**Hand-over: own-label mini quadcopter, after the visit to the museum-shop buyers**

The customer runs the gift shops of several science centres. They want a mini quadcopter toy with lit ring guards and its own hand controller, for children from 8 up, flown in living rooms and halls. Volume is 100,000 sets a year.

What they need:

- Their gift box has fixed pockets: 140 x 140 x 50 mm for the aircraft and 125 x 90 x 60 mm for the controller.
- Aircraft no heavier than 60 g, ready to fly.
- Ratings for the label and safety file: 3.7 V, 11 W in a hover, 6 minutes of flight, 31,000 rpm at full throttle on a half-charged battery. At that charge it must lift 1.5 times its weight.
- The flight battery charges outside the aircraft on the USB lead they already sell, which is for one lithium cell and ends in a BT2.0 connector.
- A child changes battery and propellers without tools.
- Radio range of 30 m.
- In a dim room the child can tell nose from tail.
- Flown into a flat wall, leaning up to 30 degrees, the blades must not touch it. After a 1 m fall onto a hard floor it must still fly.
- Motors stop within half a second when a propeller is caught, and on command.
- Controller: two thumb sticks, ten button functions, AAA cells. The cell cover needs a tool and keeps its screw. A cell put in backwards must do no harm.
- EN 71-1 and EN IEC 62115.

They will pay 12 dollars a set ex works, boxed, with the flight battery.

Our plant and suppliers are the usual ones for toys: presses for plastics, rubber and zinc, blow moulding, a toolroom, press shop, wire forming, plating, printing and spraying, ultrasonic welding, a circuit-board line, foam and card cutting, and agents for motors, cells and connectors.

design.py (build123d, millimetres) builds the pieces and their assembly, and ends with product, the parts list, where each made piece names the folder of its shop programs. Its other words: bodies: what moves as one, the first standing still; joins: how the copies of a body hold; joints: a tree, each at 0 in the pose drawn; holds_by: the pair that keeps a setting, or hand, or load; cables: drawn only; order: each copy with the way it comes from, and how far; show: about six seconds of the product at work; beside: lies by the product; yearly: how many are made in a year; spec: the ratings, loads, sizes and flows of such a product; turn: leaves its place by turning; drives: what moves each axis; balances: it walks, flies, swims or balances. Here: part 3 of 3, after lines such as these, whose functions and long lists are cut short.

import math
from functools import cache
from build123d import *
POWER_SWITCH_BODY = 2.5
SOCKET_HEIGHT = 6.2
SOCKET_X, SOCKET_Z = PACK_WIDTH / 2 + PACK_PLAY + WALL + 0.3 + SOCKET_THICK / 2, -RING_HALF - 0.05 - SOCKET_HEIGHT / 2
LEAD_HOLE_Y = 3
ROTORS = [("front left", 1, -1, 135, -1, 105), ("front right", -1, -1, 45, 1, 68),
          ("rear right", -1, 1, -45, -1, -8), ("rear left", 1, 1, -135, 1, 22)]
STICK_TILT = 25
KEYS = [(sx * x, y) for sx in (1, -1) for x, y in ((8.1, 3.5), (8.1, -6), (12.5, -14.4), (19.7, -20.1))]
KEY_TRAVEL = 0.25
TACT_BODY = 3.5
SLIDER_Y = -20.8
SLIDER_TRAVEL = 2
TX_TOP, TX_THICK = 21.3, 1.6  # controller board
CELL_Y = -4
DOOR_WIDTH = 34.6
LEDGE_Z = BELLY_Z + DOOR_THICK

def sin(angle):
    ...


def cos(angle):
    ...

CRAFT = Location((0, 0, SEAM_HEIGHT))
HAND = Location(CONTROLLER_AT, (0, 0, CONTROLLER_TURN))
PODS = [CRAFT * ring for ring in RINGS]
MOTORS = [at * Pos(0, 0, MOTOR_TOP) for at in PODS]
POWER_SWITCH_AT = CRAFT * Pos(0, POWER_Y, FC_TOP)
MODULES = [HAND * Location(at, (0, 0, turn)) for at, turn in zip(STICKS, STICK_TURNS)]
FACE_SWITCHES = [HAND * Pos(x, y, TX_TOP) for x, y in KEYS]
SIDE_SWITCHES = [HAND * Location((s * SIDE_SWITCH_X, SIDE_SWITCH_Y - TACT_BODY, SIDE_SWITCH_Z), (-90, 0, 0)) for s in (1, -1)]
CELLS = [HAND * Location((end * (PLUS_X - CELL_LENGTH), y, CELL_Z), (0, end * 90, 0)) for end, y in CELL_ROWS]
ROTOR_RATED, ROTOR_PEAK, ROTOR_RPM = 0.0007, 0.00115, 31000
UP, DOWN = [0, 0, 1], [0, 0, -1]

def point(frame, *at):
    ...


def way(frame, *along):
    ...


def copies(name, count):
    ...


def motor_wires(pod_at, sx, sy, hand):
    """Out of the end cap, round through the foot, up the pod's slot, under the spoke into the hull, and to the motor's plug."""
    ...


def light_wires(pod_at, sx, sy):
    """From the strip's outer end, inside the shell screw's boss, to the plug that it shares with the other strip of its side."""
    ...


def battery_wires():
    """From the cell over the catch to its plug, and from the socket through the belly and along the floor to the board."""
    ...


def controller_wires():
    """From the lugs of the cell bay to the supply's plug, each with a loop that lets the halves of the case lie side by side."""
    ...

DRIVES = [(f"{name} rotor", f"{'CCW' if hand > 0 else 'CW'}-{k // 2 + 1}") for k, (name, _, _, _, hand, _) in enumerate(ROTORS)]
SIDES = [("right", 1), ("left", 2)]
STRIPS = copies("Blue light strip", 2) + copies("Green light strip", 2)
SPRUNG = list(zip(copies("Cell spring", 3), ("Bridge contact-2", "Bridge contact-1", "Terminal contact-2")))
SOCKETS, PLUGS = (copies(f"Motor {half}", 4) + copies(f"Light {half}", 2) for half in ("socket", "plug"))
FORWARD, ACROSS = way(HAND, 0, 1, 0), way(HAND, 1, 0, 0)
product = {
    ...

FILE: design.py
    "joints": [
        *[{"name": name, "type": "hinge", "on": "airframe", "moves": name, "at": point(at, 0, 0, 0), "axis": UP}
          for (name, _), at in zip(DRIVES, MOTORS)],
        {"name": "power button", "type": "slide", "on": "airframe", "moves": "power button", "at": point(POWER_SWITCH_AT, 0, 0, POWER_SWITCH_BODY),
         "axis": DOWN, "range": [0, KEY_TRAVEL]},
        # Each stick axis has its whole range alone; toward a corner the opening stops the stem at about 22 degrees on both
        *[{"name": f"{side} yoke", "type": "hinge", "on": "airframe", "moves": f"{side} yoke", "at": point(at, 0, 0, 0), "axis": way(at, 1, 0, 0),
           "range": [-STICK_TILT, STICK_TILT]} for (side, _), at in zip(SIDES, MODULES)],
        *[{"name": f"{side} stick", "type": "hinge", "on": f"{side} yoke", "moves": f"{side} stick", "at": point(at, 0, 0, 0),
           "axis": way(at, 0, 1, 0), "range": [-STICK_TILT, STICK_TILT]} for (side, _), at in zip(SIDES, MODULES)],
        *[{"name": f"key {k + 1}", "type": "slide", "on": "airframe", "moves": f"key {k + 1}", "at": point(at, 0, 0, TACT_BODY), "axis": DOWN,
           "range": [0, KEY_TRAVEL]} for k, at in enumerate(FACE_SWITCHES)],
        *[{"name": f"{side} shoulder", "type": "slide", "on": "airframe", "moves": f"{side} shoulder", "at": point(at, 0, 0, TACT_BODY),
           "axis": way(at, 0, 0, -1), "range": [0, KEY_TRAVEL]} for (side, _), at in zip(SIDES, SIDE_SWITCHES)],
        {"name": "slider", "type": "slide", "on": "airframe", "moves": "slider", "at": point(HAND, 0, SLIDER_Y, TX_TOP + 4), "axis": ACROSS,
         "range": [0, SLIDER_TRAVEL], "holds_by": ["Slide switch-1", "Slide switch knob-1"]},
    ],
    "drives": [{"joint": name, "by": [f"Motor {end}", f"Motor rotor {end}"], "rated": ROTOR_RATED, "peak": ROTOR_PEAK, "speed": ROTOR_RPM * 6}
               for name, end in DRIVES],
    # Aircraft rails: VBAT, 3.7 V, 2.8 A in a hover and 7.9 A at most, from the flight battery (9.5 A) through its protection board and a 9 A plug;
    #   2.8 V 60 mA from the board's regulator, which the power button wakes and the microcontroller holds on. It feeds microcontroller, gyro,
    #   barometer and radio, all on the flight board. The cell is charged outside the aircraft
    # Each motor takes up to 1.9 A from VBAT through its two wires, a 3 A plug and its own 5.7 A MOSFET (Q1 to Q4) with a freewheel diode.
    #   A 20 milliohm shunt lies under each MOSFET; the microcontroller reads the left and the right pair, and a blocked rotor, which draws
    #   three times the current that its throttle should, stops all four within 0.3 s until the throttle has been pulled back.
    # The green and the blue pair of light strips take 120 mA each from VBAT through their wires, the two light plugs, and Q5 and Q6.
    # Controller rails: 4.5 V up to 90 mA from three AAA cells by two wires and a 2 A plug, a 200 mA resettable fuse, a diode and the slide switch;
    #   3.0 V from its regulator for the radio and the microcontroller, whose inputs read the four potentiometers and ten switches on the same board.
    # Each radio has a quarter-wave wire. Stop: both shoulder buttons together, or the power button, take the drive off all four gates;
    #   so do low throttle, a tilt past 70 degrees, loss of signal and low voltage.
    "cables": [
        *[wire for at, (_, sx, sy, _, hand, _) in zip(PODS, ROTORS) for wire in (*motor_wires(at, sx, sy, hand), *light_wires(at, sx, sy))],
        *battery_wires(), *controller_wires(),
    ],
    "balances": True,
    "beside": ["Controller bottom shell-1"],
    "order": [
        {"put": ["Lower shell-1"]},
        *[{"put": [f"Motor {end}", f"Motor rotor {end}"], "from": DOWN, "travel": 32} for _, end in DRIVES],
        {"put": copies("Foot", 4), "from": DOWN, "travel": 8},
        {"put": STRIPS, "from": UP, "travel": 10},
        # The battery's socket is soldered to the board by its lead on the bench; it goes down through the belly just ahead of the board
        {"put": ["Battery socket-1"], "path": [[0, 0, 30]],
         "turn": {"at": point(CRAFT, SOCKET_X, LEAD_HOLE_Y + SOCKET_HEIGHT / 2, SOCKET_Z + SOCKET_HEIGHT / 2), "axis": [1, 0, 0], "angle": -90}},
        {"group": "flight electronics", "steps": [
            {"put": ["Flight board-1"]},
            {"put": ["Power switch-1", "Power switch plunger-1"], "from": UP, "travel": 10},
            {"put": SOCKETS + ["Barometer-1", "Aircraft antenna-1"], "from": UP, "travel": 10},
            {"put": ["Power button-1", "Sensor foam-1"], "from": UP, "travel": 10}]},
        {"put": ["@flight electronics"], "from": UP, "travel": 15},
        {"put": copies("Flight board screw", 4), "from": UP, "travel": 15},
        {"put": PLUGS, "from": UP, "travel": 5},
        {"group": "lid", "steps": [{"put": ["Upper shell-1"]}, {"put": ["Canopy-1"], "from": UP, "travel": 12},
                                   {"put": copies("Canopy screw", 2), "from": DOWN, "travel": 12}]},
        {"put": ["@lid"], "from": UP, "travel": 20},
        {"put": copies("Ring screw", 12), "from": DOWN, "travel": 25},
        {"put": ["Battery cradle-1"], "from": DOWN, "travel": 25},
        {"put": copies("Shell screw", 4), "from": DOWN, "travel": 25},
        {"put": [f"Propeller {end}" for _, end in DRIVES], "from": UP, "travel": 12},
        {"put": ["Flight battery-1"], "from": [0, 1, 0], "travel": 65},
        {"put": ["Battery plug-1"], "from": [0, 1, 0], "travel": 8},
        {"group": "controller", "steps": [
            {"put": ["Controller top shell-1"]},
            {"put": copies("Face button", 8) + ["Power slider-1", "Centre cap-1"], "from": DOWN, "travel": 20},
            {"group": "controller electronics", "steps": [
                {"put": ["Controller board-1"]},
                *[{"put": [f"Face switch-{k}", f"Face switch plunger-{k}"], "from": UP, "travel": 15} for k in range(1, len(KEYS) + 1)],
                *[{"put": [f"Shoulder switch-{k}", f"Shoulder switch plunger-{k}"], "from": UP, "travel": 15} for _, k in SIDES],
                *[{"put": [f"Stick module-{k}", f"Stick yoke-{k}", f"Stick lever-{k}"], "from": UP, "travel": 20} for _, k in SIDES],
                {"put": ["Slide switch-1", "Slide switch knob-1"], "from": UP, "travel": 15},
                {"put": ["Lamp-1", "Controller antenna-1"], "from": UP, "travel": 15},
                {"put": ["Supply socket-1"], "from": DOWN, "travel": 10},
                {"put": copies("Stick dome", 2), "from": UP, "travel": 10},
                {"put": ["Right shoulder button-1", "Left shoulder button-1"], "from": FORWARD, "travel": 10}]},
            {"put": ["@controller electronics"], "from": DOWN, "travel": 40},
            {"put": copies("Controller board screw", 4), "from": DOWN, "travel": 20},
            *[{"group": f"sprung contact {k}", "steps": [{"put": [contact]}, {"put": [spring], "from": way(at, 0, 0, 1), "travel": 8}]}
              for k, ((spring, contact), at) in enumerate(zip(SPRUNG, CELLS), 1)],
            {"group": "controller base", "steps": [
                {"put": ["Controller bottom shell-1"]},
                *[{"put": [contact], "from": DOWN, "travel": 20}
                  for contact in ("Terminal contact-1", "@sprung contact 1", "@sprung contact 2", "@sprung contact 3")]]},
            {"put": ["Supply plug-1"], "from": DOWN, "travel": 8},  # on the leads from the base, which lies beside the top shell
            {"put": ["@controller base"], "from": DOWN, "travel": 25},
            {"put": copies("Case screw", 4), "from": DOWN, "travel": 32},
            {"put": copies("Stick cap", 2), "from": UP, "travel": 8},
            {"put": copies("Cell", 3), "from": DOWN, "travel": 20},
            {"put": ["Battery door-1"], "turn": {"at": point(HAND, 0, CELL_Y - DOOR_WIDTH / 2, LEDGE_Z), "axis": ACROSS, "angle": -8},
             "path": [way(HAND, 0, 2.4 * cos(8), -2.4 * sin(8)), [0, 0, -12]]},
            {"put": ["Door screw-1"], "from": DOWN, "travel": 15}]},
        {"put": ["@controller"], "from": UP, "travel": 60},
    ],
    "show": [
        {"move": {"slider": SLIDER_TRAVEL, "power button": KEY_TRAVEL}, "seconds": 0.5},
        {"move": {"power button": 0}, "light": True, "seconds": 0.5},
        *[{"move": {**{name: hand * turns * 360 for (name, _), (*_, hand, _) in zip(DRIVES, ROTORS)}, **sticks}, "seconds": 1.25, "steady": True}
          for turns, sticks in ((2, {"left stick": -STICK_TILT}), (6, {"right yoke": -STICK_TILT}),
                                (10, {"right yoke": 0, "right stick": STICK_TILT, "left yoke": 15}),
                                (13, {"right stick": 0, "left yoke": 0, "left stick": 0}))],
    ],
    "spec": {"grams": 154, "volts": 3.7, "watts": 11, "run_hours": 0.1, "use": "toy", "rpm": ROTOR_RPM},
}
